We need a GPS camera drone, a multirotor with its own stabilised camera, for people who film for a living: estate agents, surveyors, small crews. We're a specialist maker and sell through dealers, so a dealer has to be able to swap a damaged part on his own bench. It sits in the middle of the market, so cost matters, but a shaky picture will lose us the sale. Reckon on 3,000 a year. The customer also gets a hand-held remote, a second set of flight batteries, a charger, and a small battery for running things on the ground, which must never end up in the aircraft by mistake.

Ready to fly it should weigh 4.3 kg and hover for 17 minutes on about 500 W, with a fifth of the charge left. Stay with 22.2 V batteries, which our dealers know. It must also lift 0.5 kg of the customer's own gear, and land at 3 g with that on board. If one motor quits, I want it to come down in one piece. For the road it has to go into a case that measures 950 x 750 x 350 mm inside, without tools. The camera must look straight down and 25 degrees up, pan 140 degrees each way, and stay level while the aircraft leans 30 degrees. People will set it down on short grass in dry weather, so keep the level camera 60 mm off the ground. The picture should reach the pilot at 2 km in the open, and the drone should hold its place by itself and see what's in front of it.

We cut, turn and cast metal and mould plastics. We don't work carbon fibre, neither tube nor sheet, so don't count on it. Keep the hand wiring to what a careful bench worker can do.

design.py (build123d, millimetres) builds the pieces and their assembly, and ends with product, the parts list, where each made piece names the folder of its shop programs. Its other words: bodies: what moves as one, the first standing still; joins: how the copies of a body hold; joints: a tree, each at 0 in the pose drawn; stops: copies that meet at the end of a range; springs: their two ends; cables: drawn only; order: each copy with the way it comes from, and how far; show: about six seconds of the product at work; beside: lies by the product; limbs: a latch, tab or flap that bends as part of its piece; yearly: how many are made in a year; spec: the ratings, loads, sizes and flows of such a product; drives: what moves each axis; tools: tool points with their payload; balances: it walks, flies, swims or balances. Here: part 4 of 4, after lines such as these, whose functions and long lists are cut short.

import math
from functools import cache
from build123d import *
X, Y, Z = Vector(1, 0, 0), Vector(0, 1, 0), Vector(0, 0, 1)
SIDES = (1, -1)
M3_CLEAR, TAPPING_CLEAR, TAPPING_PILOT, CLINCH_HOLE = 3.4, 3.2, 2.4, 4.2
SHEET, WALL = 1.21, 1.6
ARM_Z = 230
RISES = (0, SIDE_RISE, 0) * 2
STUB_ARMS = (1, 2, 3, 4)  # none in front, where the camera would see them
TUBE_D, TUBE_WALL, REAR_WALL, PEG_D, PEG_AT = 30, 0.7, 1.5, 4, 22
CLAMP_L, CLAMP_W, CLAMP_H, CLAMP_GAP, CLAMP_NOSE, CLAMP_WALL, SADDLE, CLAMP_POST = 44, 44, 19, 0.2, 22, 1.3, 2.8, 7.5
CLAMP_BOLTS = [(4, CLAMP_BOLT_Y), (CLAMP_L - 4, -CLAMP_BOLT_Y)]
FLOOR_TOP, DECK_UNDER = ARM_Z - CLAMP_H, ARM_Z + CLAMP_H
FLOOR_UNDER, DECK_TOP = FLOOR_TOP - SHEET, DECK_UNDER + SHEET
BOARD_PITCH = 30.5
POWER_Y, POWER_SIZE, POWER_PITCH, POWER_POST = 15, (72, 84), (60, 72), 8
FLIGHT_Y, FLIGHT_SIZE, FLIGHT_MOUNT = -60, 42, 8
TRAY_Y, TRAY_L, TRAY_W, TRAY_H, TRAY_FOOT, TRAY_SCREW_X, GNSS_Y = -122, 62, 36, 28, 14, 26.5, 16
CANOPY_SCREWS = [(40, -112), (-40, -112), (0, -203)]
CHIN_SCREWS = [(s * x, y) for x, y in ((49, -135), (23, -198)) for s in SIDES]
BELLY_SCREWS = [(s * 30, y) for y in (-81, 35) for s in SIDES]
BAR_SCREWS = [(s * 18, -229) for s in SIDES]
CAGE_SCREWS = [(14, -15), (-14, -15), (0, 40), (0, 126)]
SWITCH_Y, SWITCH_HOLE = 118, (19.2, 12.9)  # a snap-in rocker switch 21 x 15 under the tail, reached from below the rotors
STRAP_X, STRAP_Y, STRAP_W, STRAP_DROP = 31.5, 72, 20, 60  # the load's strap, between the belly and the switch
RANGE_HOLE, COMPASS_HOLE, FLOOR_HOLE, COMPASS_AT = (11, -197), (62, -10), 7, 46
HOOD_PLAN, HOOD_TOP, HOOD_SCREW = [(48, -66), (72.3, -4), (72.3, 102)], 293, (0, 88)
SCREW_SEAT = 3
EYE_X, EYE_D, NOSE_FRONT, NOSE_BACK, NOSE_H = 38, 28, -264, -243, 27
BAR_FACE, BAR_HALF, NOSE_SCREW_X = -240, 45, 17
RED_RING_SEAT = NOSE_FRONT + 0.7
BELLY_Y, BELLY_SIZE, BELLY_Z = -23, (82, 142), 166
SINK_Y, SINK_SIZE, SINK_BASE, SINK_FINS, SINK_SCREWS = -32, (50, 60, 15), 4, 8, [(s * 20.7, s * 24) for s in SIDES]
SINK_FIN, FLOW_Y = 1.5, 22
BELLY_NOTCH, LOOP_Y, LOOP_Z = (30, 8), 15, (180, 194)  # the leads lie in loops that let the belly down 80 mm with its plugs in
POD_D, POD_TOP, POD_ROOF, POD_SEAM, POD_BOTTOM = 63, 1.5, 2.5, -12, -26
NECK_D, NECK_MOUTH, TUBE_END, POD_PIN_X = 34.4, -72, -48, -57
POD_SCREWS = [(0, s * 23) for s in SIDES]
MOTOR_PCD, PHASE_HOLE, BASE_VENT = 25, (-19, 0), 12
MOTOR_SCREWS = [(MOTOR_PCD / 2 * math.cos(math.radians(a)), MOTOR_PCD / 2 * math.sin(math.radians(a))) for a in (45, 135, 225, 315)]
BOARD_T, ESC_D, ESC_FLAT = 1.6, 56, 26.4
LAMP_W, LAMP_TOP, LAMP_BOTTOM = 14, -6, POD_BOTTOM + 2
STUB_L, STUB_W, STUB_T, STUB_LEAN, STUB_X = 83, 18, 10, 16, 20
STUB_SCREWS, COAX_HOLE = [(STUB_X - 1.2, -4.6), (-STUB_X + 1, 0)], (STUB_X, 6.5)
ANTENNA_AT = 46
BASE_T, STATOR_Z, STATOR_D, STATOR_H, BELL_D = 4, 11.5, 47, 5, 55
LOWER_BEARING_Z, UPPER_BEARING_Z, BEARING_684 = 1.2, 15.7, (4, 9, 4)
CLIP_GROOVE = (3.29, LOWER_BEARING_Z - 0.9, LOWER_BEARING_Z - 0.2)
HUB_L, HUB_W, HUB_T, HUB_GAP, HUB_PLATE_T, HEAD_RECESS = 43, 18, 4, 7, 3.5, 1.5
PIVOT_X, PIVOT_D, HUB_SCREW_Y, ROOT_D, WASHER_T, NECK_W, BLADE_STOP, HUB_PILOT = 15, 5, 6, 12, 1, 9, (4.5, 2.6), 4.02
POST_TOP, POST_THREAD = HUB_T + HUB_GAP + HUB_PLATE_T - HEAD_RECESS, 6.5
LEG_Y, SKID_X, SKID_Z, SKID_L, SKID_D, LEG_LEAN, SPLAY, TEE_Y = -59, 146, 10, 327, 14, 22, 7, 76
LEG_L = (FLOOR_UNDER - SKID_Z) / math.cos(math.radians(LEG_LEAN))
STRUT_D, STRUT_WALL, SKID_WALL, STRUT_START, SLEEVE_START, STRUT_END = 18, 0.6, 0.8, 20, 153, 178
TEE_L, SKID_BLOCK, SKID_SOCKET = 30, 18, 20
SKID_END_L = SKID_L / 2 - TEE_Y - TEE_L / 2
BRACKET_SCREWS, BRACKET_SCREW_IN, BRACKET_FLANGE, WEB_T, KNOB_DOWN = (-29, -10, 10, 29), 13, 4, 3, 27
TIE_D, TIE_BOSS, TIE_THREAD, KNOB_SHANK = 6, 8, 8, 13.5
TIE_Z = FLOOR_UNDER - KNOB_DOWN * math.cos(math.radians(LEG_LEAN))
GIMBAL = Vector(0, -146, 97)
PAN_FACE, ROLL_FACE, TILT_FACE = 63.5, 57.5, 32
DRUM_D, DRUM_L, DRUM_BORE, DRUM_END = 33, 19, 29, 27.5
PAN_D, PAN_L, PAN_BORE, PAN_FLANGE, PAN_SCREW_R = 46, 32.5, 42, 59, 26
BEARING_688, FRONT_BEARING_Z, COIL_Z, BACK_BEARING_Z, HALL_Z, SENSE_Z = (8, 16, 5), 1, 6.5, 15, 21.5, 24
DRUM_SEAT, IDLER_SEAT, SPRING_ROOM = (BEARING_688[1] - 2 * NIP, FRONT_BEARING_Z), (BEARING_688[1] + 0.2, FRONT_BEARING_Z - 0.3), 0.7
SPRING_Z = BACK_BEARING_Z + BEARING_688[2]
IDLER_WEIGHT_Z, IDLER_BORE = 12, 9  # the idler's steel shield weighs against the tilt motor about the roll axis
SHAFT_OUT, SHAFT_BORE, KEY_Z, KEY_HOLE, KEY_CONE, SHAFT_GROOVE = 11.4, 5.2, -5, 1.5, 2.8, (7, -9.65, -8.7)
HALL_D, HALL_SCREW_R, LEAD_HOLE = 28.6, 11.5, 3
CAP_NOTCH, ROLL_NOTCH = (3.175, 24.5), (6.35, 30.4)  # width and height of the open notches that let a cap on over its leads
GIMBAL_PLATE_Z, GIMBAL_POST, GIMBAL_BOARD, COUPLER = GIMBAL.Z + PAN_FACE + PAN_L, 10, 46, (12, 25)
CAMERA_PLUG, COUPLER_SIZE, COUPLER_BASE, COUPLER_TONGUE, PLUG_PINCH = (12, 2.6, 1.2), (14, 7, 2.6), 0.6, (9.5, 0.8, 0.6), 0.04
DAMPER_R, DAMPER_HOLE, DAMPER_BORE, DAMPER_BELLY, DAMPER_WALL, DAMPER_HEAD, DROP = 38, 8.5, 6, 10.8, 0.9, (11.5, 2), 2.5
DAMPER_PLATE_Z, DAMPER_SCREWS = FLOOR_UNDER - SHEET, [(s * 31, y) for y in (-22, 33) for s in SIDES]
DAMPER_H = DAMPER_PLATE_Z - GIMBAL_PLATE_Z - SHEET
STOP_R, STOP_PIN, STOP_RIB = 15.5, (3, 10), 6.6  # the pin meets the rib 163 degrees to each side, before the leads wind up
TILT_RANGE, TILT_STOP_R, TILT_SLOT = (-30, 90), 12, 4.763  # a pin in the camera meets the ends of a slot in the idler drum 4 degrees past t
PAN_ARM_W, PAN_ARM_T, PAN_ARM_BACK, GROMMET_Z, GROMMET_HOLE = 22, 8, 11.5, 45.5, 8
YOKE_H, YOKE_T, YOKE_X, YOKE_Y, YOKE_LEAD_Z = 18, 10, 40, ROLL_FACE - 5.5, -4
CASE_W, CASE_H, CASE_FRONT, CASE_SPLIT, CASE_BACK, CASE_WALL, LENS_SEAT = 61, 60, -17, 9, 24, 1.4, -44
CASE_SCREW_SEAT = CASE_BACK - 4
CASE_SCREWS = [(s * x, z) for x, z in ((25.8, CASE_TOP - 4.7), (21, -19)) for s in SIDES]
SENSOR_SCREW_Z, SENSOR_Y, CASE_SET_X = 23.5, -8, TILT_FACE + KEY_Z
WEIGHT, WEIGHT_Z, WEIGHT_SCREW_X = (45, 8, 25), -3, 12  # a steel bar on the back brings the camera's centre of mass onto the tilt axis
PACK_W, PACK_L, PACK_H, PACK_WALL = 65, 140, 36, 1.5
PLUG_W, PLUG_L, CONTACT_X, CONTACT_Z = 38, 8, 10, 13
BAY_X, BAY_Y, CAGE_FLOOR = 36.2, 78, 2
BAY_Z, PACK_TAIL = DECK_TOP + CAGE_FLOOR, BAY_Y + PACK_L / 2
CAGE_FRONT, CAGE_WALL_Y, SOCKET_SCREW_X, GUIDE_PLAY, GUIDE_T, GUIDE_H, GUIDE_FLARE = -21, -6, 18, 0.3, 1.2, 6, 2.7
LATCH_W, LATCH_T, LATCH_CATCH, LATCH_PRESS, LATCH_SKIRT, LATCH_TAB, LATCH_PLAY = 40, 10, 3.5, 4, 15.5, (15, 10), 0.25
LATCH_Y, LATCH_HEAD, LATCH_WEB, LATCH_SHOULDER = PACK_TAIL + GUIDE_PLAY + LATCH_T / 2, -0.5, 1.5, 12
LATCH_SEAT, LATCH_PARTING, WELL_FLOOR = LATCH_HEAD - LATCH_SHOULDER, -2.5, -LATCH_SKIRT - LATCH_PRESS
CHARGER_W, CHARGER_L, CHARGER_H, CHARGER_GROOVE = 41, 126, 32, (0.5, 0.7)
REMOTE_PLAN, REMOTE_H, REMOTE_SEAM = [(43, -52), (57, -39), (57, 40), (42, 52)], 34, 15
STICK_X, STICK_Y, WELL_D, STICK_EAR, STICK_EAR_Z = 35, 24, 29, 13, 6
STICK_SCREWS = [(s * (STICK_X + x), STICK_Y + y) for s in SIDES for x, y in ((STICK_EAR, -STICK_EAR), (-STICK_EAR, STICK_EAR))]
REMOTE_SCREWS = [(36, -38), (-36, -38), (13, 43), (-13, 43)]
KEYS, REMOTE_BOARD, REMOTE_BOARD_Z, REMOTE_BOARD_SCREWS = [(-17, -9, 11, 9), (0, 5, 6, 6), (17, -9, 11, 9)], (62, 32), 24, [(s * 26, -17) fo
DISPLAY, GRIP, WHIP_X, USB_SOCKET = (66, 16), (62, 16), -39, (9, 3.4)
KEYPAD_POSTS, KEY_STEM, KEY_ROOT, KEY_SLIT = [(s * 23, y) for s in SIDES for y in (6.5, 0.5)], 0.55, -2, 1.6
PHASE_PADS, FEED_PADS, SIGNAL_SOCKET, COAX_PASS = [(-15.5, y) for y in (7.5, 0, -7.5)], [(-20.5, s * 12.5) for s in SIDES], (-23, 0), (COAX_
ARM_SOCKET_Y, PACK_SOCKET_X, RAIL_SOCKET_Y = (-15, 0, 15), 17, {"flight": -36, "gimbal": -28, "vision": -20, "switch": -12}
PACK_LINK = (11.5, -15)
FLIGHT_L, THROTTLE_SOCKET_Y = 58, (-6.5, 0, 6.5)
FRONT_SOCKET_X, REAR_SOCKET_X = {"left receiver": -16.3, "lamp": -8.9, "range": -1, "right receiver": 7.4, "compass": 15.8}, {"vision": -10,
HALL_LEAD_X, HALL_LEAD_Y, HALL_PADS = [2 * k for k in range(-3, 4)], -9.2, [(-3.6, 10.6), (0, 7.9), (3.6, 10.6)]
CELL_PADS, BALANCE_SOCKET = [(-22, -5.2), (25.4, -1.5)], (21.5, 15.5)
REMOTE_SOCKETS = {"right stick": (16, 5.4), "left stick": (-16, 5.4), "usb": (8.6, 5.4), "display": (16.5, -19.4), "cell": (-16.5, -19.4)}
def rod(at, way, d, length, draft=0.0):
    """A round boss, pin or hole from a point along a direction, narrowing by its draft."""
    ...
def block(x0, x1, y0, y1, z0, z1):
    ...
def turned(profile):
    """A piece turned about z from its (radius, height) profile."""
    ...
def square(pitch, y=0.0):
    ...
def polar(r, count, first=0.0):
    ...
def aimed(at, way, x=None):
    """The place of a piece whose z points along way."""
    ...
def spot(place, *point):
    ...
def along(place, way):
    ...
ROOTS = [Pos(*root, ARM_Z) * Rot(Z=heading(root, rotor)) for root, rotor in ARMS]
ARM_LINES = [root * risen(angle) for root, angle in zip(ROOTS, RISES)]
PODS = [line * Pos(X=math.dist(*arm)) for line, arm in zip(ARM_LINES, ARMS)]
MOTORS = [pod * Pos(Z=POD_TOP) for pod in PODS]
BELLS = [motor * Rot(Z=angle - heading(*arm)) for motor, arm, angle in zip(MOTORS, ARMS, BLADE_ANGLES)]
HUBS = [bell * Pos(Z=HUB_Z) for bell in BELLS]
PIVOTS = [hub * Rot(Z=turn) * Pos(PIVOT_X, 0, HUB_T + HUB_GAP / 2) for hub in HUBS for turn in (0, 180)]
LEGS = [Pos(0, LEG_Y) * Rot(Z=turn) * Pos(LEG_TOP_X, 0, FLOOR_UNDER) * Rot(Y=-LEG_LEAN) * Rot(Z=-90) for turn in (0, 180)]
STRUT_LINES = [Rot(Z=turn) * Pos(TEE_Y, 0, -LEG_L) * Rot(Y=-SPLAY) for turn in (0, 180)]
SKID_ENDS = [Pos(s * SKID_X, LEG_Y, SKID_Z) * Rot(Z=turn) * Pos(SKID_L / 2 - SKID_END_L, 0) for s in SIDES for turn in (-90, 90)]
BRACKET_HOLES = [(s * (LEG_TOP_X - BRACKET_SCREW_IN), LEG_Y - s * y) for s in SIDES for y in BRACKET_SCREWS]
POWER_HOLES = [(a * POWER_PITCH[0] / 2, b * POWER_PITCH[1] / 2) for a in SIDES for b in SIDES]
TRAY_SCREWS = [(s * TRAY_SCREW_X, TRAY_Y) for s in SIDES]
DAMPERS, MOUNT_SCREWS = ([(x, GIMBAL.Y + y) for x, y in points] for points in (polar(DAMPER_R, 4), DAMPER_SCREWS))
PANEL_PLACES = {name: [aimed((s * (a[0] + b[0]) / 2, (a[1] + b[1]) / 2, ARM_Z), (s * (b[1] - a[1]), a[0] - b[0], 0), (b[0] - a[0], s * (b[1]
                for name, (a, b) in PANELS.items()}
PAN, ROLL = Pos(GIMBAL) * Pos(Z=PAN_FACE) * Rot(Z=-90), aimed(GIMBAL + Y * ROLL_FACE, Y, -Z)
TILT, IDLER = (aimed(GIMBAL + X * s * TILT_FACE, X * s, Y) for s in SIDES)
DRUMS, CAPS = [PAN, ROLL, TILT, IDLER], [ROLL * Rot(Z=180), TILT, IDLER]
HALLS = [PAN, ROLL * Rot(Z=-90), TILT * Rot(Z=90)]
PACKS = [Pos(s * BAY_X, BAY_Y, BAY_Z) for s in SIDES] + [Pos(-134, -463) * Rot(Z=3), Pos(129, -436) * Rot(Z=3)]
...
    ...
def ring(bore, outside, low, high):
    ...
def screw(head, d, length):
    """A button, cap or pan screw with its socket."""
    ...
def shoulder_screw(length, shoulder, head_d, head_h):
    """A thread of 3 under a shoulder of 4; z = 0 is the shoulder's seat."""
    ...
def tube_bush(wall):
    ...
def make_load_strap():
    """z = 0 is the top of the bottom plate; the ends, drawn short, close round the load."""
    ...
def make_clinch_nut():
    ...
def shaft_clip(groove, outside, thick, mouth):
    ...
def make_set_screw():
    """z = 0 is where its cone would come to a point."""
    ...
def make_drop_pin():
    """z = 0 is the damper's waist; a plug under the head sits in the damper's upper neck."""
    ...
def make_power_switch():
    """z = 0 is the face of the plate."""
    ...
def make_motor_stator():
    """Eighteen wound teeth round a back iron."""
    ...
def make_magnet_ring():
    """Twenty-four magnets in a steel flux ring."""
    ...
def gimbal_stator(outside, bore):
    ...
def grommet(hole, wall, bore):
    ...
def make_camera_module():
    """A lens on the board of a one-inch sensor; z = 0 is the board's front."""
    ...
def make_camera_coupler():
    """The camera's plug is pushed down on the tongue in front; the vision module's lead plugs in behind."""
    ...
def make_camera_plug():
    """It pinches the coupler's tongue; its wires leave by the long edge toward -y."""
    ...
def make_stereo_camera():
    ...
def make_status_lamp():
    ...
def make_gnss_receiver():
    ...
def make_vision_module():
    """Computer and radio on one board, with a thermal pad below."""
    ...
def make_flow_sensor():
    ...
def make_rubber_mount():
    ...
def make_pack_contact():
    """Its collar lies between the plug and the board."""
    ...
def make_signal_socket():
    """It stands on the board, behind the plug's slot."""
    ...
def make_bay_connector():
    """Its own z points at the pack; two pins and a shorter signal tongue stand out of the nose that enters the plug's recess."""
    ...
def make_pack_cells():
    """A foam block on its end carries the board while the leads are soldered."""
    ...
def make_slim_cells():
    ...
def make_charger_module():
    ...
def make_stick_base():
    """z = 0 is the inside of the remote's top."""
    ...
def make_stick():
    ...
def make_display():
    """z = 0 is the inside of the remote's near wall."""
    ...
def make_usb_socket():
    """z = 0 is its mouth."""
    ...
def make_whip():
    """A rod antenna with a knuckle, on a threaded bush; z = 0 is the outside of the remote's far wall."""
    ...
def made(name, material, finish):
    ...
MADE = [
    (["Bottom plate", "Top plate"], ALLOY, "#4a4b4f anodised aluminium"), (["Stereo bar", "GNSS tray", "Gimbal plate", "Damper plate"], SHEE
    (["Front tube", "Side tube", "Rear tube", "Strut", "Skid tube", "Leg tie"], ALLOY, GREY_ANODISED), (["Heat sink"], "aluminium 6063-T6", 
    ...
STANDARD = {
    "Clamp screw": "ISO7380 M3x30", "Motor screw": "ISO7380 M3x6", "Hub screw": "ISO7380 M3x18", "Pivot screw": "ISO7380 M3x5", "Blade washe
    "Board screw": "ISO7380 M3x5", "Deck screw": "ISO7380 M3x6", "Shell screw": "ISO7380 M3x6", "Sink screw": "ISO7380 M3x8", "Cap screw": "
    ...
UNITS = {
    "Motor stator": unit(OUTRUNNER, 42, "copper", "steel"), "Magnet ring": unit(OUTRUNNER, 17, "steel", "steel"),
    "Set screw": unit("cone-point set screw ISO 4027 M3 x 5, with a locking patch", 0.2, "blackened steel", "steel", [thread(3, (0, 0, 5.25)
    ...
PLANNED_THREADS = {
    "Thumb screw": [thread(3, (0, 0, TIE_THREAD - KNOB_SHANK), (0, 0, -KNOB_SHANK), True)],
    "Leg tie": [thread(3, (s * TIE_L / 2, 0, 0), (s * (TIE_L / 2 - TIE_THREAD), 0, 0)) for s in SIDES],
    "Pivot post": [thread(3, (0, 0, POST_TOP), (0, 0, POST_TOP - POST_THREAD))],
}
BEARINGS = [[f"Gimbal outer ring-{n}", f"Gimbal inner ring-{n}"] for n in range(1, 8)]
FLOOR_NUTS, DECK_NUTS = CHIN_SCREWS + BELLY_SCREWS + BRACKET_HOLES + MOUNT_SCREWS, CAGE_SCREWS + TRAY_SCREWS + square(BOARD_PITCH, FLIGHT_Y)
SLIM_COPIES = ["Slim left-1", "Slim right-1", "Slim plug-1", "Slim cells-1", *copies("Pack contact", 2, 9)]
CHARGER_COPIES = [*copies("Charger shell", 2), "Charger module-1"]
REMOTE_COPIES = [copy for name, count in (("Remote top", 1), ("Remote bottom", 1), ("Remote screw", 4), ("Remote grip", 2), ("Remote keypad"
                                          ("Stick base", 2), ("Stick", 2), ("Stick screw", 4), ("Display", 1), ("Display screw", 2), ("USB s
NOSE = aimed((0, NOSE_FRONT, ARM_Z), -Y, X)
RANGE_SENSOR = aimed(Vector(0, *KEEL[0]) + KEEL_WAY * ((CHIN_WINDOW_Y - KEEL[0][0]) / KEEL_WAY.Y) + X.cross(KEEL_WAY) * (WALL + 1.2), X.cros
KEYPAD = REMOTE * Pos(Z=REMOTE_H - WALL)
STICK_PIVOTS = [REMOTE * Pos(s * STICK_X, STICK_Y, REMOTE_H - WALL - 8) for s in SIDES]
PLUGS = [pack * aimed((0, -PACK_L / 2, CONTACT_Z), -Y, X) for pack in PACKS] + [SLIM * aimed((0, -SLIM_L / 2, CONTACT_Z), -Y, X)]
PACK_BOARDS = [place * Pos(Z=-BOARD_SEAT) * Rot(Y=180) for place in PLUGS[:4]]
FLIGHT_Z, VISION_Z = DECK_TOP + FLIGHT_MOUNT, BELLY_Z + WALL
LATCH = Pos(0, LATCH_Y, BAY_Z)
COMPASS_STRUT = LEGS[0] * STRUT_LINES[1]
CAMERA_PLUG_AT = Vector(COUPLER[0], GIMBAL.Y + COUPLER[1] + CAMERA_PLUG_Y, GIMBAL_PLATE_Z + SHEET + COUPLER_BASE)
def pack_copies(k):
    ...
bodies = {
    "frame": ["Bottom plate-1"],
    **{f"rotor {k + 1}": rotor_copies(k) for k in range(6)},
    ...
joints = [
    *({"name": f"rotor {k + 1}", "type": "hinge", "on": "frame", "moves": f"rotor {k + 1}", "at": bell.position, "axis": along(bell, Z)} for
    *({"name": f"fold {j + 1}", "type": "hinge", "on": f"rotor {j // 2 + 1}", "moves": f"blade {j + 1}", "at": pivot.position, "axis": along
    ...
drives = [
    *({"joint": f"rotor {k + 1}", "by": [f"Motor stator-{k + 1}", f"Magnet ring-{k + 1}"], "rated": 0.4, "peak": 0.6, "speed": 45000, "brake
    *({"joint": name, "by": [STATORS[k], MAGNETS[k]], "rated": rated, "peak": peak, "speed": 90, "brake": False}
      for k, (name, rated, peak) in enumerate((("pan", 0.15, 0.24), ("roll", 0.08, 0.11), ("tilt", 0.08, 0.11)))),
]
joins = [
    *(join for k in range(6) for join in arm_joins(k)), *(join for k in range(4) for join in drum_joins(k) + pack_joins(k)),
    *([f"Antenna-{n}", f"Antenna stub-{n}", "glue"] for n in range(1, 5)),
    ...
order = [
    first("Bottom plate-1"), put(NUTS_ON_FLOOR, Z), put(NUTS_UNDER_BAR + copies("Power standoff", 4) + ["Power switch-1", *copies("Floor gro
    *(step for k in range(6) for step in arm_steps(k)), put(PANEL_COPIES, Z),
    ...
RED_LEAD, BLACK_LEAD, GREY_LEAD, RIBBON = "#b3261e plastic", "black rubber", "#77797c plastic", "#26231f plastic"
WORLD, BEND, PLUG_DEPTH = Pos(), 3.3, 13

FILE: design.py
POWER_TOP, FLIGHT_PORT, VISION_TOP = FLOOR_UNDER + POWER_POST + BOARD_T, FLIGHT_Z + BOARD_T + 1.5, VISION_Z + 5
FLIGHT_FRONT, FLIGHT_REAR = FLIGHT_Y - FLIGHT_L / 2, FLIGHT_Y + FLIGHT_L / 2
GIMBAL_PORT, UNDER_BOARD = GIMBAL_PLATE_Z + GIMBAL_POST + BOARD_T + 1, GIMBAL_PLATE_Z + SHEET + 1.2
MOTOR_LEAD, CAMERA_LEAD = 1.5, 1.8  # ten 32 AWG wires in PTFE; a bundle of micro-coaxial wires


def on(place, *points, body="frame"):
    return [(body, spot(place, *point)) for point in points]


def lead(d, finish, corners):
    """A cable that runs straight from corner to corner and takes each in an arc of 3.3 diameters."""
    ways = [(b - a).normalized() for (_, a), (_, b) in zip(corners, corners[1:])]
    through = [[*corners[0], ways[0]]]
    for (body, at), before, after in zip(corners[1:], ways, ways[1:]):
        back = BEND * d * math.tan(math.radians(before.get_angle(after)) / 2)
        through += [[body, at - before * back, before], [body, at + after * back, after]] if back > 0.1 else [[body, at, after]]
    return {"d": d, "finish": finish, "through": through + [[*corners[-1], ways[-1]]]}


def belly_loop(x, y, z=LOOP_Z[1]):
    """From a socket of the vision module, aft and back again at the height z."""
    return [(x, y, VISION_TOP), (x, y, LOOP_Z[0]), (x, LOOP_Y, LOOP_Z[0]), (x, LOOP_Y, z)]


def arm_leads(k):
    """The twisted 16 AWG pair, the throttle lead, the motor's three phases and, where there is a stub, the coaxial lead."""
    s, row, root, pod = 1 if k < 3 else -1, min(k, 5 - k), ARM_LINES[k], PODS[k]
    port, leads = FLIGHT_Y + THROTTLE_SOCKET_Y[row], []
    for pole, finish, pad_at in zip(SIDES, (RED_LEAD, BLACK_LEAD), FEED_PADS):
        y, z = POWER_Y + ARM_SOCKET_Y[row] - 2.5 * s * pole, POWER_TOP + 2.6
        turn = s * ((54, 47, 54)[row] + 2.5 * s * pole * (-1, -0.4, 1)[row])
        way = on(WORLD, (s * (POWER_SIZE[0] / 2 - PLUG_DEPTH), y, z), (turn, y, z), *[(turn - 6 * s, -70, z + 3)] * (row == 0)) + on(root, (-(30, 10, 16)[row], -6 * pole, 4 * pole), (PEG_AT, -6 * pole, 4 * pole))
        leads.append(lead(2.6, finish, way + on(pod, (TUBE_END, 6 * pole, -4.5), (-28.5, 7 * pole, -4), (*pad_at, POD_SEAM))))
    drop = s * (FLIGHT_SIZE / 2 + 9 + 2 * row)
    leads.append(lead(1.4, GREY_LEAD, on(WORLD, (s * FLIGHT_SIZE / 2, port, FLIGHT_PORT), (drop, port, FLIGHT_PORT), (drop, port, ARM_Z + 8 + 2 * row)) + on(root, (-22, 0, 9), (PEG_AT, 0, 9))
                      + on(pod, (TUBE_END, 0, -4), (-31, 0, -4), (*SIGNAL_SOCKET, POD_SEAM + 2))))
    for x, y in PHASE_PADS:
        # Each phase lies in a loop: the speed controller is soldered outside the pod, and swings aside for the motor's screws
        start, (high, low) = (PHASE_HOLE[0] + 1, y * 0.28), (-5.9, -5.9) if y else (-3.9, -5.9)
        loop = [(6, start[1], high), (6, y * 2.35, low)] if y else [(17, -8, high), (17, 8, low)]
        leads.append(lead(1.8, BLACK_LEAD, on(pod, (*start, POD_TOP + STATOR_Z - 2.5), (*start, high), *loop, (x, y, low), (x, y, POD_SEAM))))
    if k in STUB_ARMS:
        start, corner = (s * (12 - 4 * row), SINK_Y - 18), (s * 54, -56) if row == 1 else (s * 14, -44)
        way = on(WORLD, *belly_loop(*start), (*start, LOOP_Z[1]), (*start, ARM_Z + 4), (*corner, ARM_Z + 4)) + on(root, (-20, 9, 5), (PEG_AT, 9, 5))
        leads.append(lead(1.13, BLACK_LEAD, way + on(pod, (TUBE_END, 10, -2.5), (-24, 10.5, -3.6), (-8, 10.5, -6), (*COAX_PASS, -6), (*COAX_PASS, -16), (*COAX_HOLE, POD_BOTTOM + 4), (*COAX_HOLE, POD_BOTTOM - 1),
                                                     (stub_x(-18), COAX_HOLE[1], POD_BOTTOM - 18))))
    return leads


def bay_leads(s):
    """The twisted 12 AWG pair and the four-way signal lead from a bay connector, down through the top plate to their plugs on the power board. Plus is the contact toward +x."""
    z, low, link = BAY_Z + CONTACT_Z, POWER_TOP + 4.2, (s * PACK_LINK[0], POWER_Y + PACK_LINK[1])
    pair = [lead(3.8, finish, on(WORLD, (s * BAY_X + pole * CONTACT_X, CAGE_WALL_Y, z), (s * BAY_X + pole * CONTACT_X, CAGE_WALL_Y - 8, z), (s * 41.5 + pole * 3.5, -44 + pole * 3, z),
                                 (s * PACK_SOCKET_X - pole * 3.6, -50 + pole * 3, low), (s * PACK_SOCKET_X - pole * 3.6, POWER_Y - POWER_SIZE[1] / 2 + PLUG_DEPTH, low))) for pole, finish in zip(SIDES, (RED_LEAD, BLACK_LEAD))]
    return pair + [lead(1.4, GREY_LEAD, on(WORLD, (s * BAY_X, CAGE_WALL_Y, z), (s * BAY_X, -20, z), (s * BAY_X, -20, 238), (*link, 238), (*link, POWER_TOP + 2)))]


def to_gimbal(x, end):
    """From the belly through its notch, past the rear damper, to a point of the gimbal board's rear edge."""
    return [(x, GIMBAL.Y + 33, GIMBAL_PORT), (end, GIMBAL.Y + 26.5, GIMBAL_PORT), (end, GIMBAL.Y + GIMBAL_BOARD / 2, GIMBAL_PORT)]


def body_leads():
    """Supplies and signals between the boards and the sensors."""
    rail = lambda name, x=0: (x, POWER_Y + RAIL_SOCKET_Y[name], POWER_TOP + 2)
    rear = lambda name: [(REAR_SOCKET_X[name], y, z) for y, z in ((FLIGHT_REAR, FLIGHT_PORT), (-25.3, FLIGHT_PORT), (-25.3, DECK_UNDER - 5))]
    fore = lambda name, y: [(FRONT_SOCKET_X[name], FLIGHT_FRONT, FLIGHT_PORT), (FRONT_SOCKET_X[name], y, FLIGHT_PORT)]
    ways = [
        (1.6, rear("power") + [(*rail("flight")[:2], 232), rail("flight")]),
        (1.4, rear("vision") + [(-6.3, -36, 228), (-6.3, -36, LOOP_Z[1])] + belly_loop(-6.3, -36)[::-1]),
        (1.4, rear("flow") + [(6.3, -36, 228), (6.3, -36, 200), (6.3, 38, 200), (6.3, 38, 190), (6.3, -10, 190), (6.3, -10, LOOP_Z[0]), (6.3, FLOW_Y, LOOP_Z[0]), (6.3, FLOW_Y, VISION_TOP)]),
        (1.8, [rail("vision", 2), (*rail("vision", 2)[:2], 238), (2, -42, 238), (2, -42, LOOP_Z[1])] + belly_loop(2, -42)[::-1]),
        (1.8, [rail("gimbal", -2.5), (*rail("gimbal", -2.5)[:2], 233), (-9, -44, 233), (-9, -44, 186), (-18, LOOP_Y, 186), (-18, LOOP_Y, GIMBAL_PORT), (-18, -62, GIMBAL_PORT), (-9, -86, GIMBAL_PORT)] + to_gimbal(-9, -2)),
        (1.2, belly_loop(-1, -46, GIMBAL_PORT) + [(-1, -62, GIMBAL_PORT), (8.5, -86, GIMBAL_PORT)] + to_gimbal(8.5, 3.5)),
        (1.2, [(0, SWITCH_Y, FLOOR_UNDER + 17.1), (0, SWITCH_Y, 236), (*rail("switch")[:2], 236), rail("switch")]),
        (1.2, fore("compass", -95) + [(12, -100, 244), (COMPASS_HOLE[0], -42, 244), (*COMPASS_HOLE, 240), (*COMPASS_HOLE, FLOOR_UNDER - 2), *(tuple(spot(COMPASS_STRUT, 0, 0, z)) for z in (STRUT_END + 10, COMPASS_AT + 20))]),
        (1.2, fore("lamp", -100) + [(-5, -104, ARM_Z + 12), (0, BAR_FACE - 1, ARM_Z + 12), (0, BAR_FACE - 1, ARM_Z + 7)]),
        (1.2, fore("range", -100) + [(3.5, -104, 243), (*RANGE_HOLE, 243), (*RANGE_HOLE, 205.5), (7.5, -222, 205.5), tuple(spot(RANGE_SENSOR, 7.5, 4.5, 2))]),
        *((1.4, fore(name, -95) + [(0, TRAY_Y + s * GNSS_Y, 269), (0, TRAY_Y + s * GNSS_Y, DECK_TOP + TRAY_H)]) for s, name in zip(SIDES, ("right receiver", "left receiver"))),
        *((0.3, [(s * EYE_X, BAR_FACE - 1.5, ARM_Z - 6.5), (s * EYE_X, BAR_FACE - 1.5, 219), (s * EYE_X, -232, 219), (s * 14.5, -215, 217), (s * 14.5, -44, 217), (s * 14.5, -44, LOOP_Z[1])] + belly_loop(s * 14.5, -44)[::-1]) for s in SIDES),
    ]
    return [lead(d, GREY_LEAD if d > 1 else RIBBON, on(WORLD, *points)) for d, points in ways]


def gimbal_leads():
    """Round leads cross each joint on its axis, in the hollow shaft, where they twist. The camera's lead is threaded first, alone in each bore.
    A motor's lead has one plug, at the gimbal board, which passes no shaft: its bare end is threaded from there, then its wires are soldered to the Hall board and bedded on it in neutral-cure silicone."""
    centre, links, edge, under = Pos(0, GIMBAL.Y), Pos(GIMBAL), GIMBAL_BOARD / 2, PAN_FACE - SHAFT_OUT
    entry, pads, hub = ROLL_FACE + ROLL_NOTCH[1], HALL_Z + 1, ROLL_FACE - SHAFT_OUT

    def off_board(turn):
        return on(centre * Rot(Z=turn), (edge, 0, GIMBAL_PORT), (edge + 5.3, 0, GIMBAL_PORT), (edge + 5.3, -5, UNDER_BOARD))

    def to_roll_cap(x, y):
        """The three lie in a triangle, each at its (x, y) in the pan shaft."""
        z = under - 3.15 + y
        return (on(centre, (x, y, UNDER_BOARD), (x, y, GIMBAL.Z + PAN_FACE + 20))
                + on(links, (x, y, z), (x, 30, z), (x, ROLL_FACE - 8, GROMMET_Z + y), (x, ROLL_FACE + 8, GROMMET_Z + y), (x, ROLL_FACE + 14 + y, 28 + y), (x, entry - y, 24 + y), body="pan arm"))

    def to_tilt_cap(s, x, y):
        z, notch = YOKE_LEAD_Z, TILT_FACE + CAP_NOTCH[1]
        groove = [(11, hub - 3.9, z), (21, YOKE_Y, z), (YOKE_X - 10, YOKE_Y, z), (YOKE_X, YOKE_Y - 10, z), (YOKE_X, 26, z), (YOKE_X + 7, 26, z), (notch, 26, 0)]
        return (to_roll_cap(x, y) + on(links, (x, entry - y, 0), (x, ROLL_FACE + 12, 0), body="pan arm")
                + on(links, (x, hub - 3.9, 0), *((s * a, b, c) for a, b, c in groove), body="yoke"))

    across, aft = COUPLER
    from_vision = on(WORLD, *belly_loop(9.5, -47, GIMBAL_PORT), (across, -62, GIMBAL_PORT)) + on(centre, (across, aft + 22, GIMBAL_PORT), (across, aft + 8, UNDER_BOARD), (across, aft + COUPLER_SIZE[1] / 2, UNDER_BOARD))
    from_coupler = on(centre, (across, aft - COUPLER_SIZE[1] / 2, UNDER_BOARD), (across - 2, aft - 8, UNDER_BOARD))
    motors = [
        off_board(180) + on(PAN, (0, HALL_LEAD_Y, UNDER_BOARD - PAN.position.Z), (0, HALL_LEAD_Y, pads)),
        off_board(-90) + to_roll_cap(0, 0.85) + on(HALLS[1], (0, HALL_LEAD_Y, ROLL_NOTCH[1] - 0.85), (0, HALL_LEAD_Y, pads), body="pan arm"),
        off_board(0) + to_tilt_cap(1, 0.8, -0.6) + on(HALLS[2], (0, HALL_LEAD_Y - 4, CAP_NOTCH[1]), (0, HALL_LEAD_Y, pads + MOTOR_LEAD / 2), body="yoke"),
    ]
    camera = from_coupler + to_tilt_cap(-1, -0.9, -0.6) + on(IDLER, (0, 0, CAP_NOTCH[1]), (0, 0, 10), body="yoke") + on(links, (-15, 0, 0), body="camera")
    phases = [on(hall, (0.15 * x, HALL_SCREW_R, COIL_Z + 7.7), (0.15 * x, HALL_SCREW_R, HALL_Z + 2.6), (x, y, HALL_Z + 1), body=body) for hall, body in zip(HALLS, ("frame", "pan arm", "yoke")) for x, y in HALL_PADS]
    return [lead(MOTOR_LEAD, RIBBON, way) for way in motors] + [lead(CAMERA_LEAD, RIBBON, way) for way in (from_vision, camera)] + [lead(0.25, "copper", way) for way in phases]


def pack_leads():
    """The cells' two leads, and their taps with the thermistor."""
    leads = [lead(3, finish, on(PLUGS[4], (s * CONTACT_X, 0, -10), (s * CONTACT_X, 0, -7.6))) for s, finish in zip(SIDES, (RED_LEAD, BLACK_LEAD))]
    for place, body in zip(PACK_BOARDS, ("right pack", "left pack", "frame", "frame")):
        leads += [lead(3.8, finish, on(place, (*at, BOARD_T + 8), (*at, BOARD_T), body=body)) for finish, at in zip((RED_LEAD, BLACK_LEAD), CELL_PADS)]
        x, y = BALANCE_SOCKET
        leads.append(lead(1.2, GREY_LEAD, on(place, (3, 3, BOARD_T + 8), (3, 3, BOARD_T + 3), (x, 3, BOARD_T + 3), (x, y - 3, BOARD_T + 1.5), body=body)))
    return leads


def remote_leads():
    z, far = REMOTE_BOARD_Z + BOARD_T + 1.5, REMOTE_PLAN[3][1]
    port = lambda name, reach, x=0: [(REMOTE_SOCKETS[name][0] + x, REMOTE_SOCKETS[name][1] + math.copysign(r, reach), z) for r in (3, abs(reach))]
    ways = [
        *((1.2, port(name, 9) + [(s * (STICK_X - 12), STICK_Y - 5, 24)]) for s, name in zip(SIDES, ("right stick", "left stick"))),
        (1.2, port("display", -13) + [(16.5, -39, 18), (16.5, REMOTE_PLAN[0][1] + WALL + 4, 18)]),
        (1.2, port("usb", 10) + [(0, 32, 13.3), (0, far - 9.1, 13.3)]),
        *((1, port("cell", -9, s / 2) + [(s * 38, -28, 16), (s * 38, -8, 12), (s * 32.5, -8, 12)]) for s in SIDES),
        (1.13, [(-6, -9, z + 1), (-7, -2, z + 2.5), (-7, 22, z + 2.5), (-21, 40, 23), (WHIP_X, 42, 23), (WHIP_X, far - 4.6, 23)]),
    ]
    return [lead(d, BLACK_LEAD, on(REMOTE, *points)) for d, points in ways]

# Rails:
#   22.2 V, 28 A in hover at 5.0 kg and 98 A at full thrust: two packs side by side, by 12 AWG pairs and XT60 plugs to the power board; the rotors' braking current flows back into them
#     Each pack's gauge balances its cells, switches its plus lead, and is backed by 100 A of fuses; it refuses charge above 25 A, so that a full pack can't flood a flat one
#     It reports cells, current and temperature by the signal lead, through a bus switch on the power board, to the flight controller, which holds each pack to 60 A
#   12 V, 5 A: a converter on the power board, for the gimbal board (3.2 A peak) and the vision module with its cameras (0.9 A)
#   5 V, 3 A: a converter on the power board, for the flight controller and, through it, the receivers, the flow sensor and the status lamp
#   3.3 V: regulators on the flight controller (0.6 A, also for the range sensor and the compass), the gimbal board (0.15 A, also for the Hall boards), the power board and each speed controller
#   3.7 V, 0.4 A: the remote's 18650 cell, whose voltage the radio reads; charged at 0.25 A from its USB-C socket while its thermistor allows; asleep, the remote cuts its sticks and display
# Rotors 1 to 6: three 18 AWG phases from the speed controller in the same pod (held to 30 A by its shunt), which takes a 16 AWG pair from an XT30 plug on the power board and a throttle lead from the flight controller
# Pan, roll and tilt motor, with their Hall encoders: one driver and two analogue inputs each on the gimbal board, by a ten-wire lead to the Hall board and three enamelled wires on to the stator
# Camera and stereo cameras: fed and read by the vision module, a lead or a ribbon each. Antennas: a coaxial lead each from the vision module
# Receivers, compass, range sensor, flow sensor, status lamp and vision module: a port and a lead each on the flight controller
# Power switch: by a lead to the power board, it grounds the wake contact of both packs; off, their gauges cut every drive. No brakes or fans; each speed controller stops without its signal
# The slim pack is a supply for use on the ground, and doesn't go into the bay
cables = [*(cable for k in range(6) for cable in arm_leads(k)), *bay_leads(1), *bay_leads(-1), *body_leads(), *gimbal_leads(), *pack_leads(), *remote_leads()]

SPIN = {f"rotor {k + 1}": 1 if k % 2 else -1 for k in range(6)}


def flying(turns, **gimbal):
    return {"move": {name: sense * 360 * turns for name, sense in SPIN.items()} | gimbal, "seconds": 1.3, "steady": True}


if __name__ == "__main__":
    FLIP = Rot(X=180)
    m3 = {length: screw("button", 3, length) for length in (5, 6, 8, 18, 30)}
    tapping = {length: screw("pan", 2.9, length) for length in (6.5, 9.5, 13, 16)}
    m2 = {length: screw("cap", 2, length) for length in (5, 6, 16)}
    nut, contact = make_clinch_nut(), make_pack_contact()

    def at(piece, places):
        return [place * piece for place in places]

    def over(points, z, place=Pos(), turn=Rot()):
        return [place * Pos(x, y, z) * turn for x, y in points]

    STUBS = [PODS[k] * Pos(Z=POD_BOTTOM) for k in STUB_ARMS]
    MOTOR_BEARINGS = [motor * Pos(Z=z) for motor in MOTORS for z in (LOWER_BEARING_Z, UPPER_BEARING_Z)]
    GIMBAL_BEARINGS = [drum * Pos(Z=z) for drum in DRUMS for z in (FRONT_BEARING_Z, BACK_BEARING_Z)][:len(BEARINGS)]
    WAISTS = over(DAMPERS, DAMPER_PLATE_Z - DAMPER_H / 2)
    BACK = Pos(GIMBAL) * Pos(0, CASE_BACK, WEIGHT_Z)
    EYES = [NOSE * Pos(s * EYE_X, 0, NOSE_FRONT - RED_RING_SEAT) for s in SIDES]
    BAR = NOSE * Pos(Z=NOSE_FRONT - BAR_FACE)
    LENS = aimed(GIMBAL + Y * LENS_SEAT, -Y, X)
    PLATE = Pos(0, GIMBAL.Y, GIMBAL_PLATE_Z)
    CONNECTORS = [aimed((s * BAY_X, CAGE_WALL_Y - 0.06, BAY_Z + CONTACT_Z), Y, X) for s in SIDES]
    SCREEN = REMOTE * aimed((0, REMOTE_PLAN[0][1] + WALL, REMOTE_SEAM), -Y, X)

    assembly = Compound(children=[
        Pos(Z=FLOOR_UNDER) * make_bottom_plate(),  # Bottom plate-1
        Pos(Z=DECK_UNDER) * make_top_plate(),  # Top plate-1
        *at(nut, over(FLOOR_NUTS, FLOOR_TOP) + over(BAR_SCREWS, FLOOR_UNDER, turn=FLIP) + over(DECK_NUTS, DECK_UNDER, turn=FLIP)),  # Clinch nut
        *at(make_side_panel(), PANEL_PLACES["side"]),  # Side panel
        *at(make_quarter_panel(), PANEL_PLACES["quarter"]),  # Quarter panel
        *at(make_tail_panel(), PANEL_PLACES["tail"]),  # Tail panel
        *at(make_arm_clamp(), [root * turn for root, rise in zip(ROOTS, RISES) if not rise for turn in (Rot(), FLIP)]),  # Arm clamp
        *at(make_side_clamp_top(), ROOTS[1::3]),  # Side clamp top
        *at(make_side_clamp_bottom(), [root * FLIP for root in ROOTS[1::3]]),  # Side clamp bottom
        *at(m3[30], [place for turn in (Rot(), FLIP) for root in ROOTS for place in over(CLAMP_BOLTS, CLAMP_H + SHEET, root * turn)]),  # Clamp screw
        *at(make_front_tube(), [ROOTS[0], ROOTS[5]]),  # Front tube
        *at(make_side_tube(), ARM_LINES[1::3]),  # Side tube
        *at(make_rear_tube(), [ROOTS[2], ROOTS[3]]),  # Rear tube
        *at(tube_bush(TUBE_WALL), [line * Rot(Y=90) for line in ARM_LINES[:2] + ARM_LINES[4:]]),  # Tube bush
        *at(tube_bush(REAR_WALL), [line * Rot(Y=90) for line in ARM_LINES[2:4]]),  # Rear bush
        Pos() * make_canopy(),  # Canopy-1
        *at(ring(3, 4, -4, 0), over(CANOPY_SCREWS, DECK_TOP, turn=FLIP)),  # Canopy insert
        Pos(*HOOD_SCREW, HOOD_TOP) * tapping[9.5],  # Hood screw-1
        Pos() * make_chin(),  # Chin-1
        Pos() * make_chin_window(),  # Chin window-1
        RANGE_SENSOR * block(-9, 9, -4.5, 4.5, 0, 3),  # Range sensor-1
        Pos() * make_belly(),  # Belly-1
        Pos(0, SINK_Y, BELLY_Z) * make_heat_sink(),  # Heat sink-1
        Pos(0, SINK_Y, VISION_Z) * make_vision_module(),  # Vision module-1
        Pos(0, FLOW_Y, VISION_Z) * make_flow_sensor(),  # Flow sensor-1
        *at(m3[6], over(CHIN_SCREWS + BELLY_SCREWS, FLOOR_UNDER - SCREW_SEAT, turn=FLIP)),  # Shell screw
        *at(m3[8], over(SINK_SCREWS, VISION_Z + BOARD_T, Pos(Y=SINK_Y))),  # Sink screw
        NOSE * make_nose_panel(),  # Nose panel-1
        NOSE * Pos(Y=2) * make_light_bar(),  # Light bar-1
        *at(make_red_ring(), EYES),  # Red ring
        *at(turned([(0, 0), (9, 0), (9, 1), (5.5, 1), (4.5, 1.8), (2.5, 2.4), (0, 2.6)]), EYES),  # Eye glass
        Pos(0, BAR_FACE, FLOOR_TOP) * make_stereo_bar(),  # Stereo bar-1
        *at(make_stereo_camera(), over([(s * EYE_X, 0) for s in SIDES], 0, BAR)),  # Stereo camera
        BAR * Pos(Y=2) * make_status_lamp(),  # Status lamp-1
        *at(tapping[9.5], over([(s * NOSE_SCREW_X, 0) for s in SIDES], -SHEET, BAR, FLIP)),  # Nose screw
        *at(m3[6], over(BAR_SCREWS, FLOOR_TOP + SHEET) + over(CAGE_SCREWS, BAY_Z) + over(TRAY_SCREWS, DECK_TOP + SHEET) + over(CANOPY_SCREWS, DECK_UNDER, turn=FLIP)),  # Deck screw
        *at(ring(3, CLINCH_HOLE, 0, POWER_POST), over(POWER_HOLES, FLOOR_UNDER, Pos(Y=POWER_Y))),  # Power standoff
        Pos(0, POWER_Y, FLOOR_UNDER + POWER_POST) * make_power_board(),  # Power board-1
        *at(make_rubber_mount(), over(square(BOARD_PITCH, FLIGHT_Y), DECK_TOP)),  # Rubber mount
        Pos(0, FLIGHT_Y, FLIGHT_Z) * make_flight_controller(),  # Flight controller-1
        *at(m3[5], over(POWER_HOLES, FLOOR_UNDER + POWER_POST + BOARD_T, Pos(Y=POWER_Y)) + over(square(BOARD_PITCH, FLIGHT_Y), FLIGHT_Z + BOARD_T) + over(square(BOARD_PITCH), GIMBAL_POST + BOARD_T, PLATE)),  # Board screw
        Pos(0, TRAY_Y, DECK_TOP) * make_gnss_tray(),  # GNSS tray-1
        *at(make_gnss_receiver(), over([(0, TRAY_Y + s * GNSS_Y) for s in SIDES], DECK_TOP + TRAY_H)),  # GNSS receiver
        Pos(Z=DECK_TOP) * make_battery_cage(),  # Battery cage-1
        *at(make_bay_connector(), CONNECTORS),  # Bay connector
        *at(m2[6], [place * Pos(s * SOCKET_SCREW_X, 0, -2.62) * FLIP for place in CONNECTORS for s in SIDES]),  # Connector screw
        LATCH * make_pack_latch(),  # Pack latch-1
        LATCH * Pos(Z=LATCH_SEAT) * make_latch_spring(),  # Latch spring-1
        LATCH * Pos(Z=LATCH_SEAT) * shoulder_screw(9, LATCH_SHOULDER, 7, 2.3),  # Latch screw-1
        Pos(0, SWITCH_Y, FLOOR_UNDER) * FLIP * make_power_switch(),  # Power switch-1
        Pos(0, STRAP_Y, FLOOR_TOP) * make_load_strap(),  # Load strap-1
        *at(grommet(FLOOR_HOLE, SHEET, 5), over([RANGE_HOLE, COMPASS_HOLE], FLOOR_UNDER)),  # Floor grommet

        *at(make_pod(), PODS),  # Pod
        *at(make_pod_cap(), PODS),  # Pod cap
        *at(tapping[6.5], [pod * Pos(POD_PIN_X, 0, -TUBE_D / 2 - 4.5) * FLIP for pod in PODS]),  # Pod pin
        *at(tapping[13], [place for pod in PODS for place in over(POD_SCREWS, POD_SEAM - BOARD_T - 2, pod, FLIP)]),  # Cap screw
        *at(make_speed_controller(), [pod * Pos(Z=POD_SEAM - BOARD_T) for pod in PODS]),  # Speed controller
        *at(make_lamp_lens(), [pod * aimed((ESC_FLAT + 0.7, 0, (LAMP_TOP + LAMP_BOTTOM) / 2 + 0.1), X, Y) for pod in PODS]),  # Lamp lens
        *at(make_antenna_stub(), STUBS),  # Antenna stub
        *at(block(-0.4, 0.4, -6.5, 6.5, -30, 30), [stub * Pos(stub_x(-ANTENNA_AT), 0.5, -ANTENNA_AT) * Rot(Y=STUB_LEAN) for stub in STUBS]),  # Antenna
        *at(tapping[9.5], [place for stub in STUBS for place in over(STUB_SCREWS, 2, stub)]),  # Stub screw
        *at(make_motor_base(), MOTORS),  # Motor base
        *at(m3[6], [place for motor in MOTORS for place in over(MOTOR_SCREWS, -POD_ROOF, motor, FLIP)]),  # Motor screw
        *at(make_motor_stator(), [motor * Pos(Z=STATOR_Z) for motor in MOTORS]),  # Motor stator
        *at(ring(6, BEARING_684[1], 0, BEARING_684[2]), MOTOR_BEARINGS),  # Motor outer ring
        *at(ring(BEARING_684[0], 5.6, 0, BEARING_684[2]), MOTOR_BEARINGS),  # Motor inner ring
        *at(make_bearing_spacer(), [motor * Pos(Z=LOWER_BEARING_Z + BEARING_684[2]) for motor in MOTORS]),  # Bearing spacer
        *at(make_motor_shaft(), BELLS),  # Motor shaft
        *at(ring(4.05, 5.5, CLIP_GROOVE[2], LOWER_BEARING_Z), BELLS),  # Shaft shim
        *at(shaft_clip(3.2, 7, 0.6, 2.7), [bell * Pos(Z=CLIP_GROOVE[2] - 0.6) for bell in BELLS]),  # Shaft clip
        *at(make_motor_bell(), BELLS),  # Motor bell
        *at(make_magnet_ring(), [bell * Pos(Z=STATOR_Z - 1) for bell in BELLS]),  # Magnet ring
        *at(make_hub(), HUBS),  # Hub
        *at(make_hub_plate(), [hub * Pos(Z=HUB_T + HUB_GAP) for hub in HUBS]),  # Hub plate
        *at(m3[18], [hub * Pos(0, s * HUB_SCREW_Y, HUB_T + HUB_GAP + HUB_PLATE_T - HEAD_RECESS) for hub in HUBS for s in SIDES]),  # Hub screw
        *at(make_pivot_post(), [pivot * Pos(Z=-HUB_GAP / 2 - HUB_T) for pivot in PIVOTS]),  # Pivot post
        *at(m3[5], [pivot * Pos(Z=POST_TOP - HUB_GAP / 2 - HUB_T) for pivot in PIVOTS]),  # Pivot screw
        *at(ring(5.3, 10, 0, WASHER_T), [pivot * Pos(Z=-HUB_GAP / 2) for pivot in PIVOTS]),  # Blade washer
        *at(ring(5.3, 7.5, 0, WASHER_T), [pivot * Pos(Z=HUB_GAP / 2 - WASHER_T) for pivot in PIVOTS]),  # Blade spring
        *at(make_right_blade(), [pivot for j, pivot in enumerate(PIVOTS) if j // 2 % 2 == 0]),  # Right blade
        *at(make_left_blade(), [pivot for j, pivot in enumerate(PIVOTS) if j // 2 % 2 == 1]),  # Left blade

        *at(make_leg_bracket(), LEGS),  # Leg bracket
        *at(m3[8], over(BRACKET_HOLES, FLOOR_UNDER - BRACKET_FLANGE, turn=FLIP)),  # Bracket screw
        *at(make_thumb_screw(), [leg * aimed(KNOB_SEAT + OUT * TIE_BOSS / 2, OUT) for leg in LEGS]),  # Thumb screw
        Pos(0, LEG_Y, TIE_Z) * make_leg_tie(),  # Leg tie-1
        *at(make_strut(), [leg * line * Pos(Z=STRUT_START) * Rot(Y=-90) for leg in LEGS for line in STRUT_LINES]),  # Strut
        *at(make_skid_tee(), [leg * line * Rot(Y=SPLAY) for leg in LEGS for line in STRUT_LINES]),  # Skid tee
        *at(make_skid_tube(), [leg * Pos(SKID_END_L - SKID_SOCKET - SKID_L / 2, 0, -LEG_L) for leg in LEGS]),  # Skid tube
        *at(make_skid_end(), SKID_ENDS),  # Skid end
        *at(rod((0, 0, 0), -Z, 10, 3), [end * Pos(SKID_END_L - 13, 0, 2 - SKID_BLOCK / 2) for end in SKID_ENDS]),  # Foot
        COMPASS_STRUT * rod((0, 0, COMPASS_AT), Z, STRUT_D - 2 * STRUT_WALL - 0.1, 20),  # Compass-1

        Pos(0, GIMBAL.Y, DAMPER_PLATE_Z) * make_damper_plate(),  # Damper plate-1
        *at(m3[5], over(MOUNT_SCREWS, DAMPER_PLATE_Z, turn=FLIP)),  # Mount screw
        *at(make_damper(), WAISTS),  # Damper
        *at(make_drop_pin(), WAISTS),  # Drop pin
        *at(ring(2.45, 11, -0.5, 0), over(DAMPERS, GIMBAL_PLATE_Z - DAMPER_HEAD[1] - DROP)),  # Drop washer
        PLATE * make_gimbal_plate(),  # Gimbal plate-1
        *at(ring(3, CLINCH_HOLE, 0, GIMBAL_POST), over(square(BOARD_PITCH), 0, PLATE)),  # Gimbal standoff
        PLATE * Pos(*COUPLER, SHEET) * make_camera_coupler(),  # Camera coupler-1
        Pos(CAMERA_PLUG_AT) * make_camera_plug(),  # Camera plug-1
        PLATE * Pos(Z=GIMBAL_POST) * make_gimbal_board(),  # Gimbal board-1
        *at(m2[5], over(polar(PAN_SCREW_R, 4), SHEET, PLATE)),  # Drum screw
        PAN * make_pan_drum(),  # Pan drum-1
        *at(rod((0, 0, 0), Z, *STOP_PIN), [PAN * Pos(-STOP_R, 0, COIL_Z - STOP_PIN[1]), IDLER * Pos(-TILT_STOP_R, 0, 3.5 - STOP_PIN[1])]),  # Stop pin
        PAN * Pos(Z=SHAFT_GROOVE[2] - 0.9) * Rot(Z=-90) * shaft_clip(7, 14, 0.9, 5.9),  # Pan clip-1
        PAN * make_pan_shield(),  # Pan shield-1
        PAN * Pos(Z=COIL_Z) * gimbal_stator(PAN_BORE, 27),  # Pan stator-1
        PAN * Pos(Z=COIL_Z) * ring(10.06, 26, 0, 8),  # Pan magnet-1
        *at(make_end_shield(), HALLS[1:]),  # End shield
        IDLER * make_idler_shield(),  # Idler shield-1
        IDLER * ring(7, IDLER_BORE - 0.04, IDLER_WEIGHT_Z, HALL_Z),  # Idler sleeve-1
        *at(ring(13, 15.8, SPRING_Z, SPRING_Z + SPRING_ROOM), HALLS),  # Bearing spring
        CAPS[0] * make_roll_cap(),  # Roll cap-1
        CAPS[0] * aimed((DRUM_D / 2 - 2, 0, ROLL_NOTCH[1]), X) * ring(5.2, ROLL_NOTCH[0] - 0.06, 0, 2.5),  # Roll sleeve-1
        *at(make_drum_cap(), CAPS[1:]),  # Drum cap
        *at(ring(2.2, CAP_NOTCH[0] - 0.06, 0, 2), [cap * aimed((DRUM_D / 2 - 1.7, 0, CAP_NOTCH[1]), X) for cap in CAPS[1:]]),  # Cap sleeve
        *at(ring(2.2, LEAD_HOLE - 0.04, BACK_BEARING_Z, HALL_Z), [hall * Pos(Y=HALL_SCREW_R) for hall in HALLS]),  # Shield sleeve
        *at(gimbal_stator(DRUM_BORE, 19), [drum * Pos(Z=COIL_Z) for drum in DRUMS[1:3]]),  # Gimbal stator
        *at(ring(10.06, 18, 0, 8), [drum * Pos(Z=COIL_Z) for drum in DRUMS[1:3]]),  # Gimbal magnet
        *at(make_gimbal_shaft(), DRUMS[:3]),  # Gimbal shaft
        IDLER * make_idler_shaft(),  # Idler shaft-1
        *at(ring(11, BEARING_688[1], 0, BEARING_688[2]), GIMBAL_BEARINGS),  # Gimbal outer ring
        *at(ring(BEARING_688[0], 10.6, 0, BEARING_688[2]), GIMBAL_BEARINGS),  # Gimbal inner ring
        *at(make_hall_board(), [hall * Pos(Z=HALL_Z) for hall in HALLS]),  # Hall board
        *at(screw("pan", 2, 5), [hall * Pos(s * HALL_SCREW_R, 0, HALL_Z + 1) for hall in HALLS for s in SIDES]),  # Hall screw
        *at(ring(7.06, 12, SENSE_Z, SENSE_Z + 2), DRUMS[:3]),  # Encoder magnet
        *at(make_set_screw(), [drum * aimed((4 - KEY_CONE / 2, 0, KEY_Z), X) for drum in DRUMS]),  # Set screw
        Pos(GIMBAL) * make_pan_arm(),  # Pan arm-1
        aimed(GIMBAL + (0, ROLL_FACE, GROMMET_Z), Y) * grommet(GROMMET_HOLE, 2, 5.5),  # Grommet-1
        Pos(GIMBAL) * make_yoke(),  # Yoke-1
        Pos(GIMBAL) * make_camera_case(),  # Camera case-1
        Pos(GIMBAL) * make_camera_back(),  # Camera back-1
        BACK * Pos(Y=WEIGHT[1] / 2) * make_counterweight(),  # Counterweight-1
        *at(tapping[16], [BACK * aimed((s * WEIGHT_SCREW_X, WEIGHT[1], 0), Y) for s in SIDES]),  # Weight screw
        *at(m2[16], [aimed(GIMBAL + (x, CASE_SCREW_SEAT, z), Y) for x, z in CASE_SCREWS]),  # Case screw
        aimed(GIMBAL + Y * SENSOR_Y, -Y, X) * make_camera_module(),  # Camera module-1
        *at(m2[6], [aimed(GIMBAL + (0, SENSOR_Y + BOARD_T, s * SENSOR_SCREW_Z), Y) for s in SIDES]),  # Sensor screw
        LENS * make_lens_hood(),  # Lens hood-1
        LENS * make_lens_ring(),  # Lens ring-1

        *at(make_pack_shell(), [pack * Pos(Z=PACK_H / 2) * Rot(Y=turn) for pack in PACKS for turn in (0, 180)]),  # Pack shell
        *at(make_pack_end(), [place * Pos(Y=PACK_H / 2 - CONTACT_Z) for place in PLUGS[:4]]),  # Pack end
        *at(make_pack_plug(), PLUGS[:4]),  # Pack plug
        *at(contact, [place * Pos(X=s * CONTACT_X) for place in PLUGS for s in SIDES]),  # Pack contact
        *at(make_signal_socket(), PLUGS[:4]),  # Signal socket
        *at(make_pack_board(), PACK_BOARDS),  # Pack board
        *at(make_pack_cells(), PACKS),  # Pack cells
        SLIM * aimed((0, 0, 0), -X, -Y) * make_slim_left(),  # Slim left-1
        SLIM * aimed((0, 0, 0), X, Y) * make_slim_right(),  # Slim right-1
        PLUGS[4] * make_slim_plug(),  # Slim plug-1
        SLIM * make_slim_cells(),  # Slim cells-1
        *at(make_charger_shell(), [CHARGER * Pos(Z=CHARGER_H / 2) * Rot(Y=turn) for turn in (0, 180)]),  # Charger shell
        CHARGER * make_charger_module(),  # Charger module-1
        REMOTE * make_remote_top(),  # Remote top-1
        REMOTE * make_remote_bottom(),  # Remote bottom-1
        *at(tapping[9.5], over(REMOTE_SCREWS, REMOTE_SEAM - SCREW_SEAT, REMOTE, FLIP)),  # Remote screw
        *at(make_remote_grip(), [REMOTE * aimed((s * (REMOTE_PLAN[1][0] - WALL - 0.3), 0, REMOTE_SEAM), X * s, Y) for s in SIDES]),  # Remote grip
        KEYPAD * make_remote_keypad(),  # Remote keypad-1
        REMOTE * Pos(Z=REMOTE_BOARD_Z) * make_remote_board(),  # Remote board-1
        *at(screw("pan", 2.2, 6.5), over(REMOTE_BOARD_SCREWS, REMOTE_BOARD_Z, REMOTE, FLIP)),  # Remote board screw
        REMOTE * aimed((-32.5, -8, 12), X) * turned([(0, 0), (9.2, 0), (9.2, 63.8), (3.3, 63.8), (3.3, 65), (0, 65)]),  # Remote cell-1
        *at(make_stick_base(), [place * Pos(Z=8) * Rot(Z=turn) for place, turn in zip(STICK_PIVOTS, (0, 90))]),  # Stick base
        *at(screw("pan", 2.2, 6.5), over(STICK_SCREWS, REMOTE_H - WALL - STICK_EAR_Z - BOARD_T, REMOTE, FLIP)),  # Stick screw
        *at(make_stick(), STICK_PIVOTS),  # Stick
        SCREEN * make_display(),  # Display-1
        *at(screw("pan", 2, 5), over([(s * (DISPLAY[0] / 2 + 4), 6) for s in SIDES], WALL - 0.12, SCREEN)),  # Display screw

        REMOTE * aimed((WHIP_X, REMOTE_PLAN[3][1] - 0.1, REMOTE_SEAM + 8), Y, -X) * make_whip(),  # Whip-1
        REMOTE * aimed((0, REMOTE_PLAN[3][1] - 0.1, REMOTE_SEAM - USB_SOCKET[1]), Y, -X) * make_usb_socket(),  # USB socket-1
    ])

pieces = {name: spec for names, material, finish in MADE for piece in names for name, spec in made(piece, material, finish).items()}
pieces |= {name: {"bought": what, "finish": "blackened steel"} if what.startswith(("ISO", "TAPPING")) else {"bought": what} for name, what in STANDARD.items()} | UNITS
for name, threads in PLANNED_THREADS.items():
    pieces[name]["threads"] = threads

product = {
    "name": "GPS camera hexacopter",
    "yearly": 3000,
    "pieces": pieces,
    "bodies": bodies,
    "joins": joins,
    "joints": joints,
    "drives": drives,
    "springs": [{"copy": "Latch spring-1", "from": ["latch", spot(LATCH, 0, 0, LATCH_HEAD - LATCH_WEB)], "to": ["frame", spot(LATCH, 0, 0, LATCH_SEAT)]}],
    "stops": [{"joint": "latch", "at": 0, "between": ["Pack latch-1", "Latch screw-1"]}, {"joint": "latch", "at": LATCH_PRESS, "between": ["Pack latch-1", "Battery cage-1"]}],
    "limbs": [{"name": f"key {n}", "of": "Remote keypad-1", "box": [[x - w / 2 - 1.5, min(KEY_ROOT, 3 * y), -2.4], [x + w / 2 + 1.5, max(KEY_ROOT, 3 * y), 3]],
               "at": (KEYPAD * Pos(x, KEY_ROOT, -0.5)).position, "axis": along(KEYPAD, X if y < 0 else -X), "range": [0, 4]}
              for n, (x, y, w, h) in enumerate(KEYS, 1)],
    # The camera is part of the aircraft; a further load is held under the bottom plate, behind the belly, by the load strap
    "tools": [{"on": "Bottom plate-1", "at": [0, 52, FLOOR_UNDER], "payload_kg": 0.5}],
    "balances": True,
    "beside": pack_copies(2) + pack_copies(3) + SLIM_COPIES + CHARGER_COPIES + REMOTE_COPIES,
    "cables": cables,
    "order": order,
    "show": [flying(2, pan=80), flying(5, pan=0, tilt=80), flying(8, pan=-80, tilt=20, roll=25), flying(11, pan=-20, tilt=-20, roll=-25), flying(13, pan=0, tilt=0, roll=0)],
    # Power is that of hovering, with a fifth of the packs left on landing; the loads are a rotor's full thrust and what a landing at 3 g adds to the weight
    "spec": {"grams": 4300, "volts": 22.2, "watts": 500, "run_hours": 0.28,
             "loads": [{"on": "Pod-3", "newtons": 22, "way": [0, 0, 1]}, {"on": "Top plate-1", "newtons": 95, "way": [0, 0, -1]}]},
}
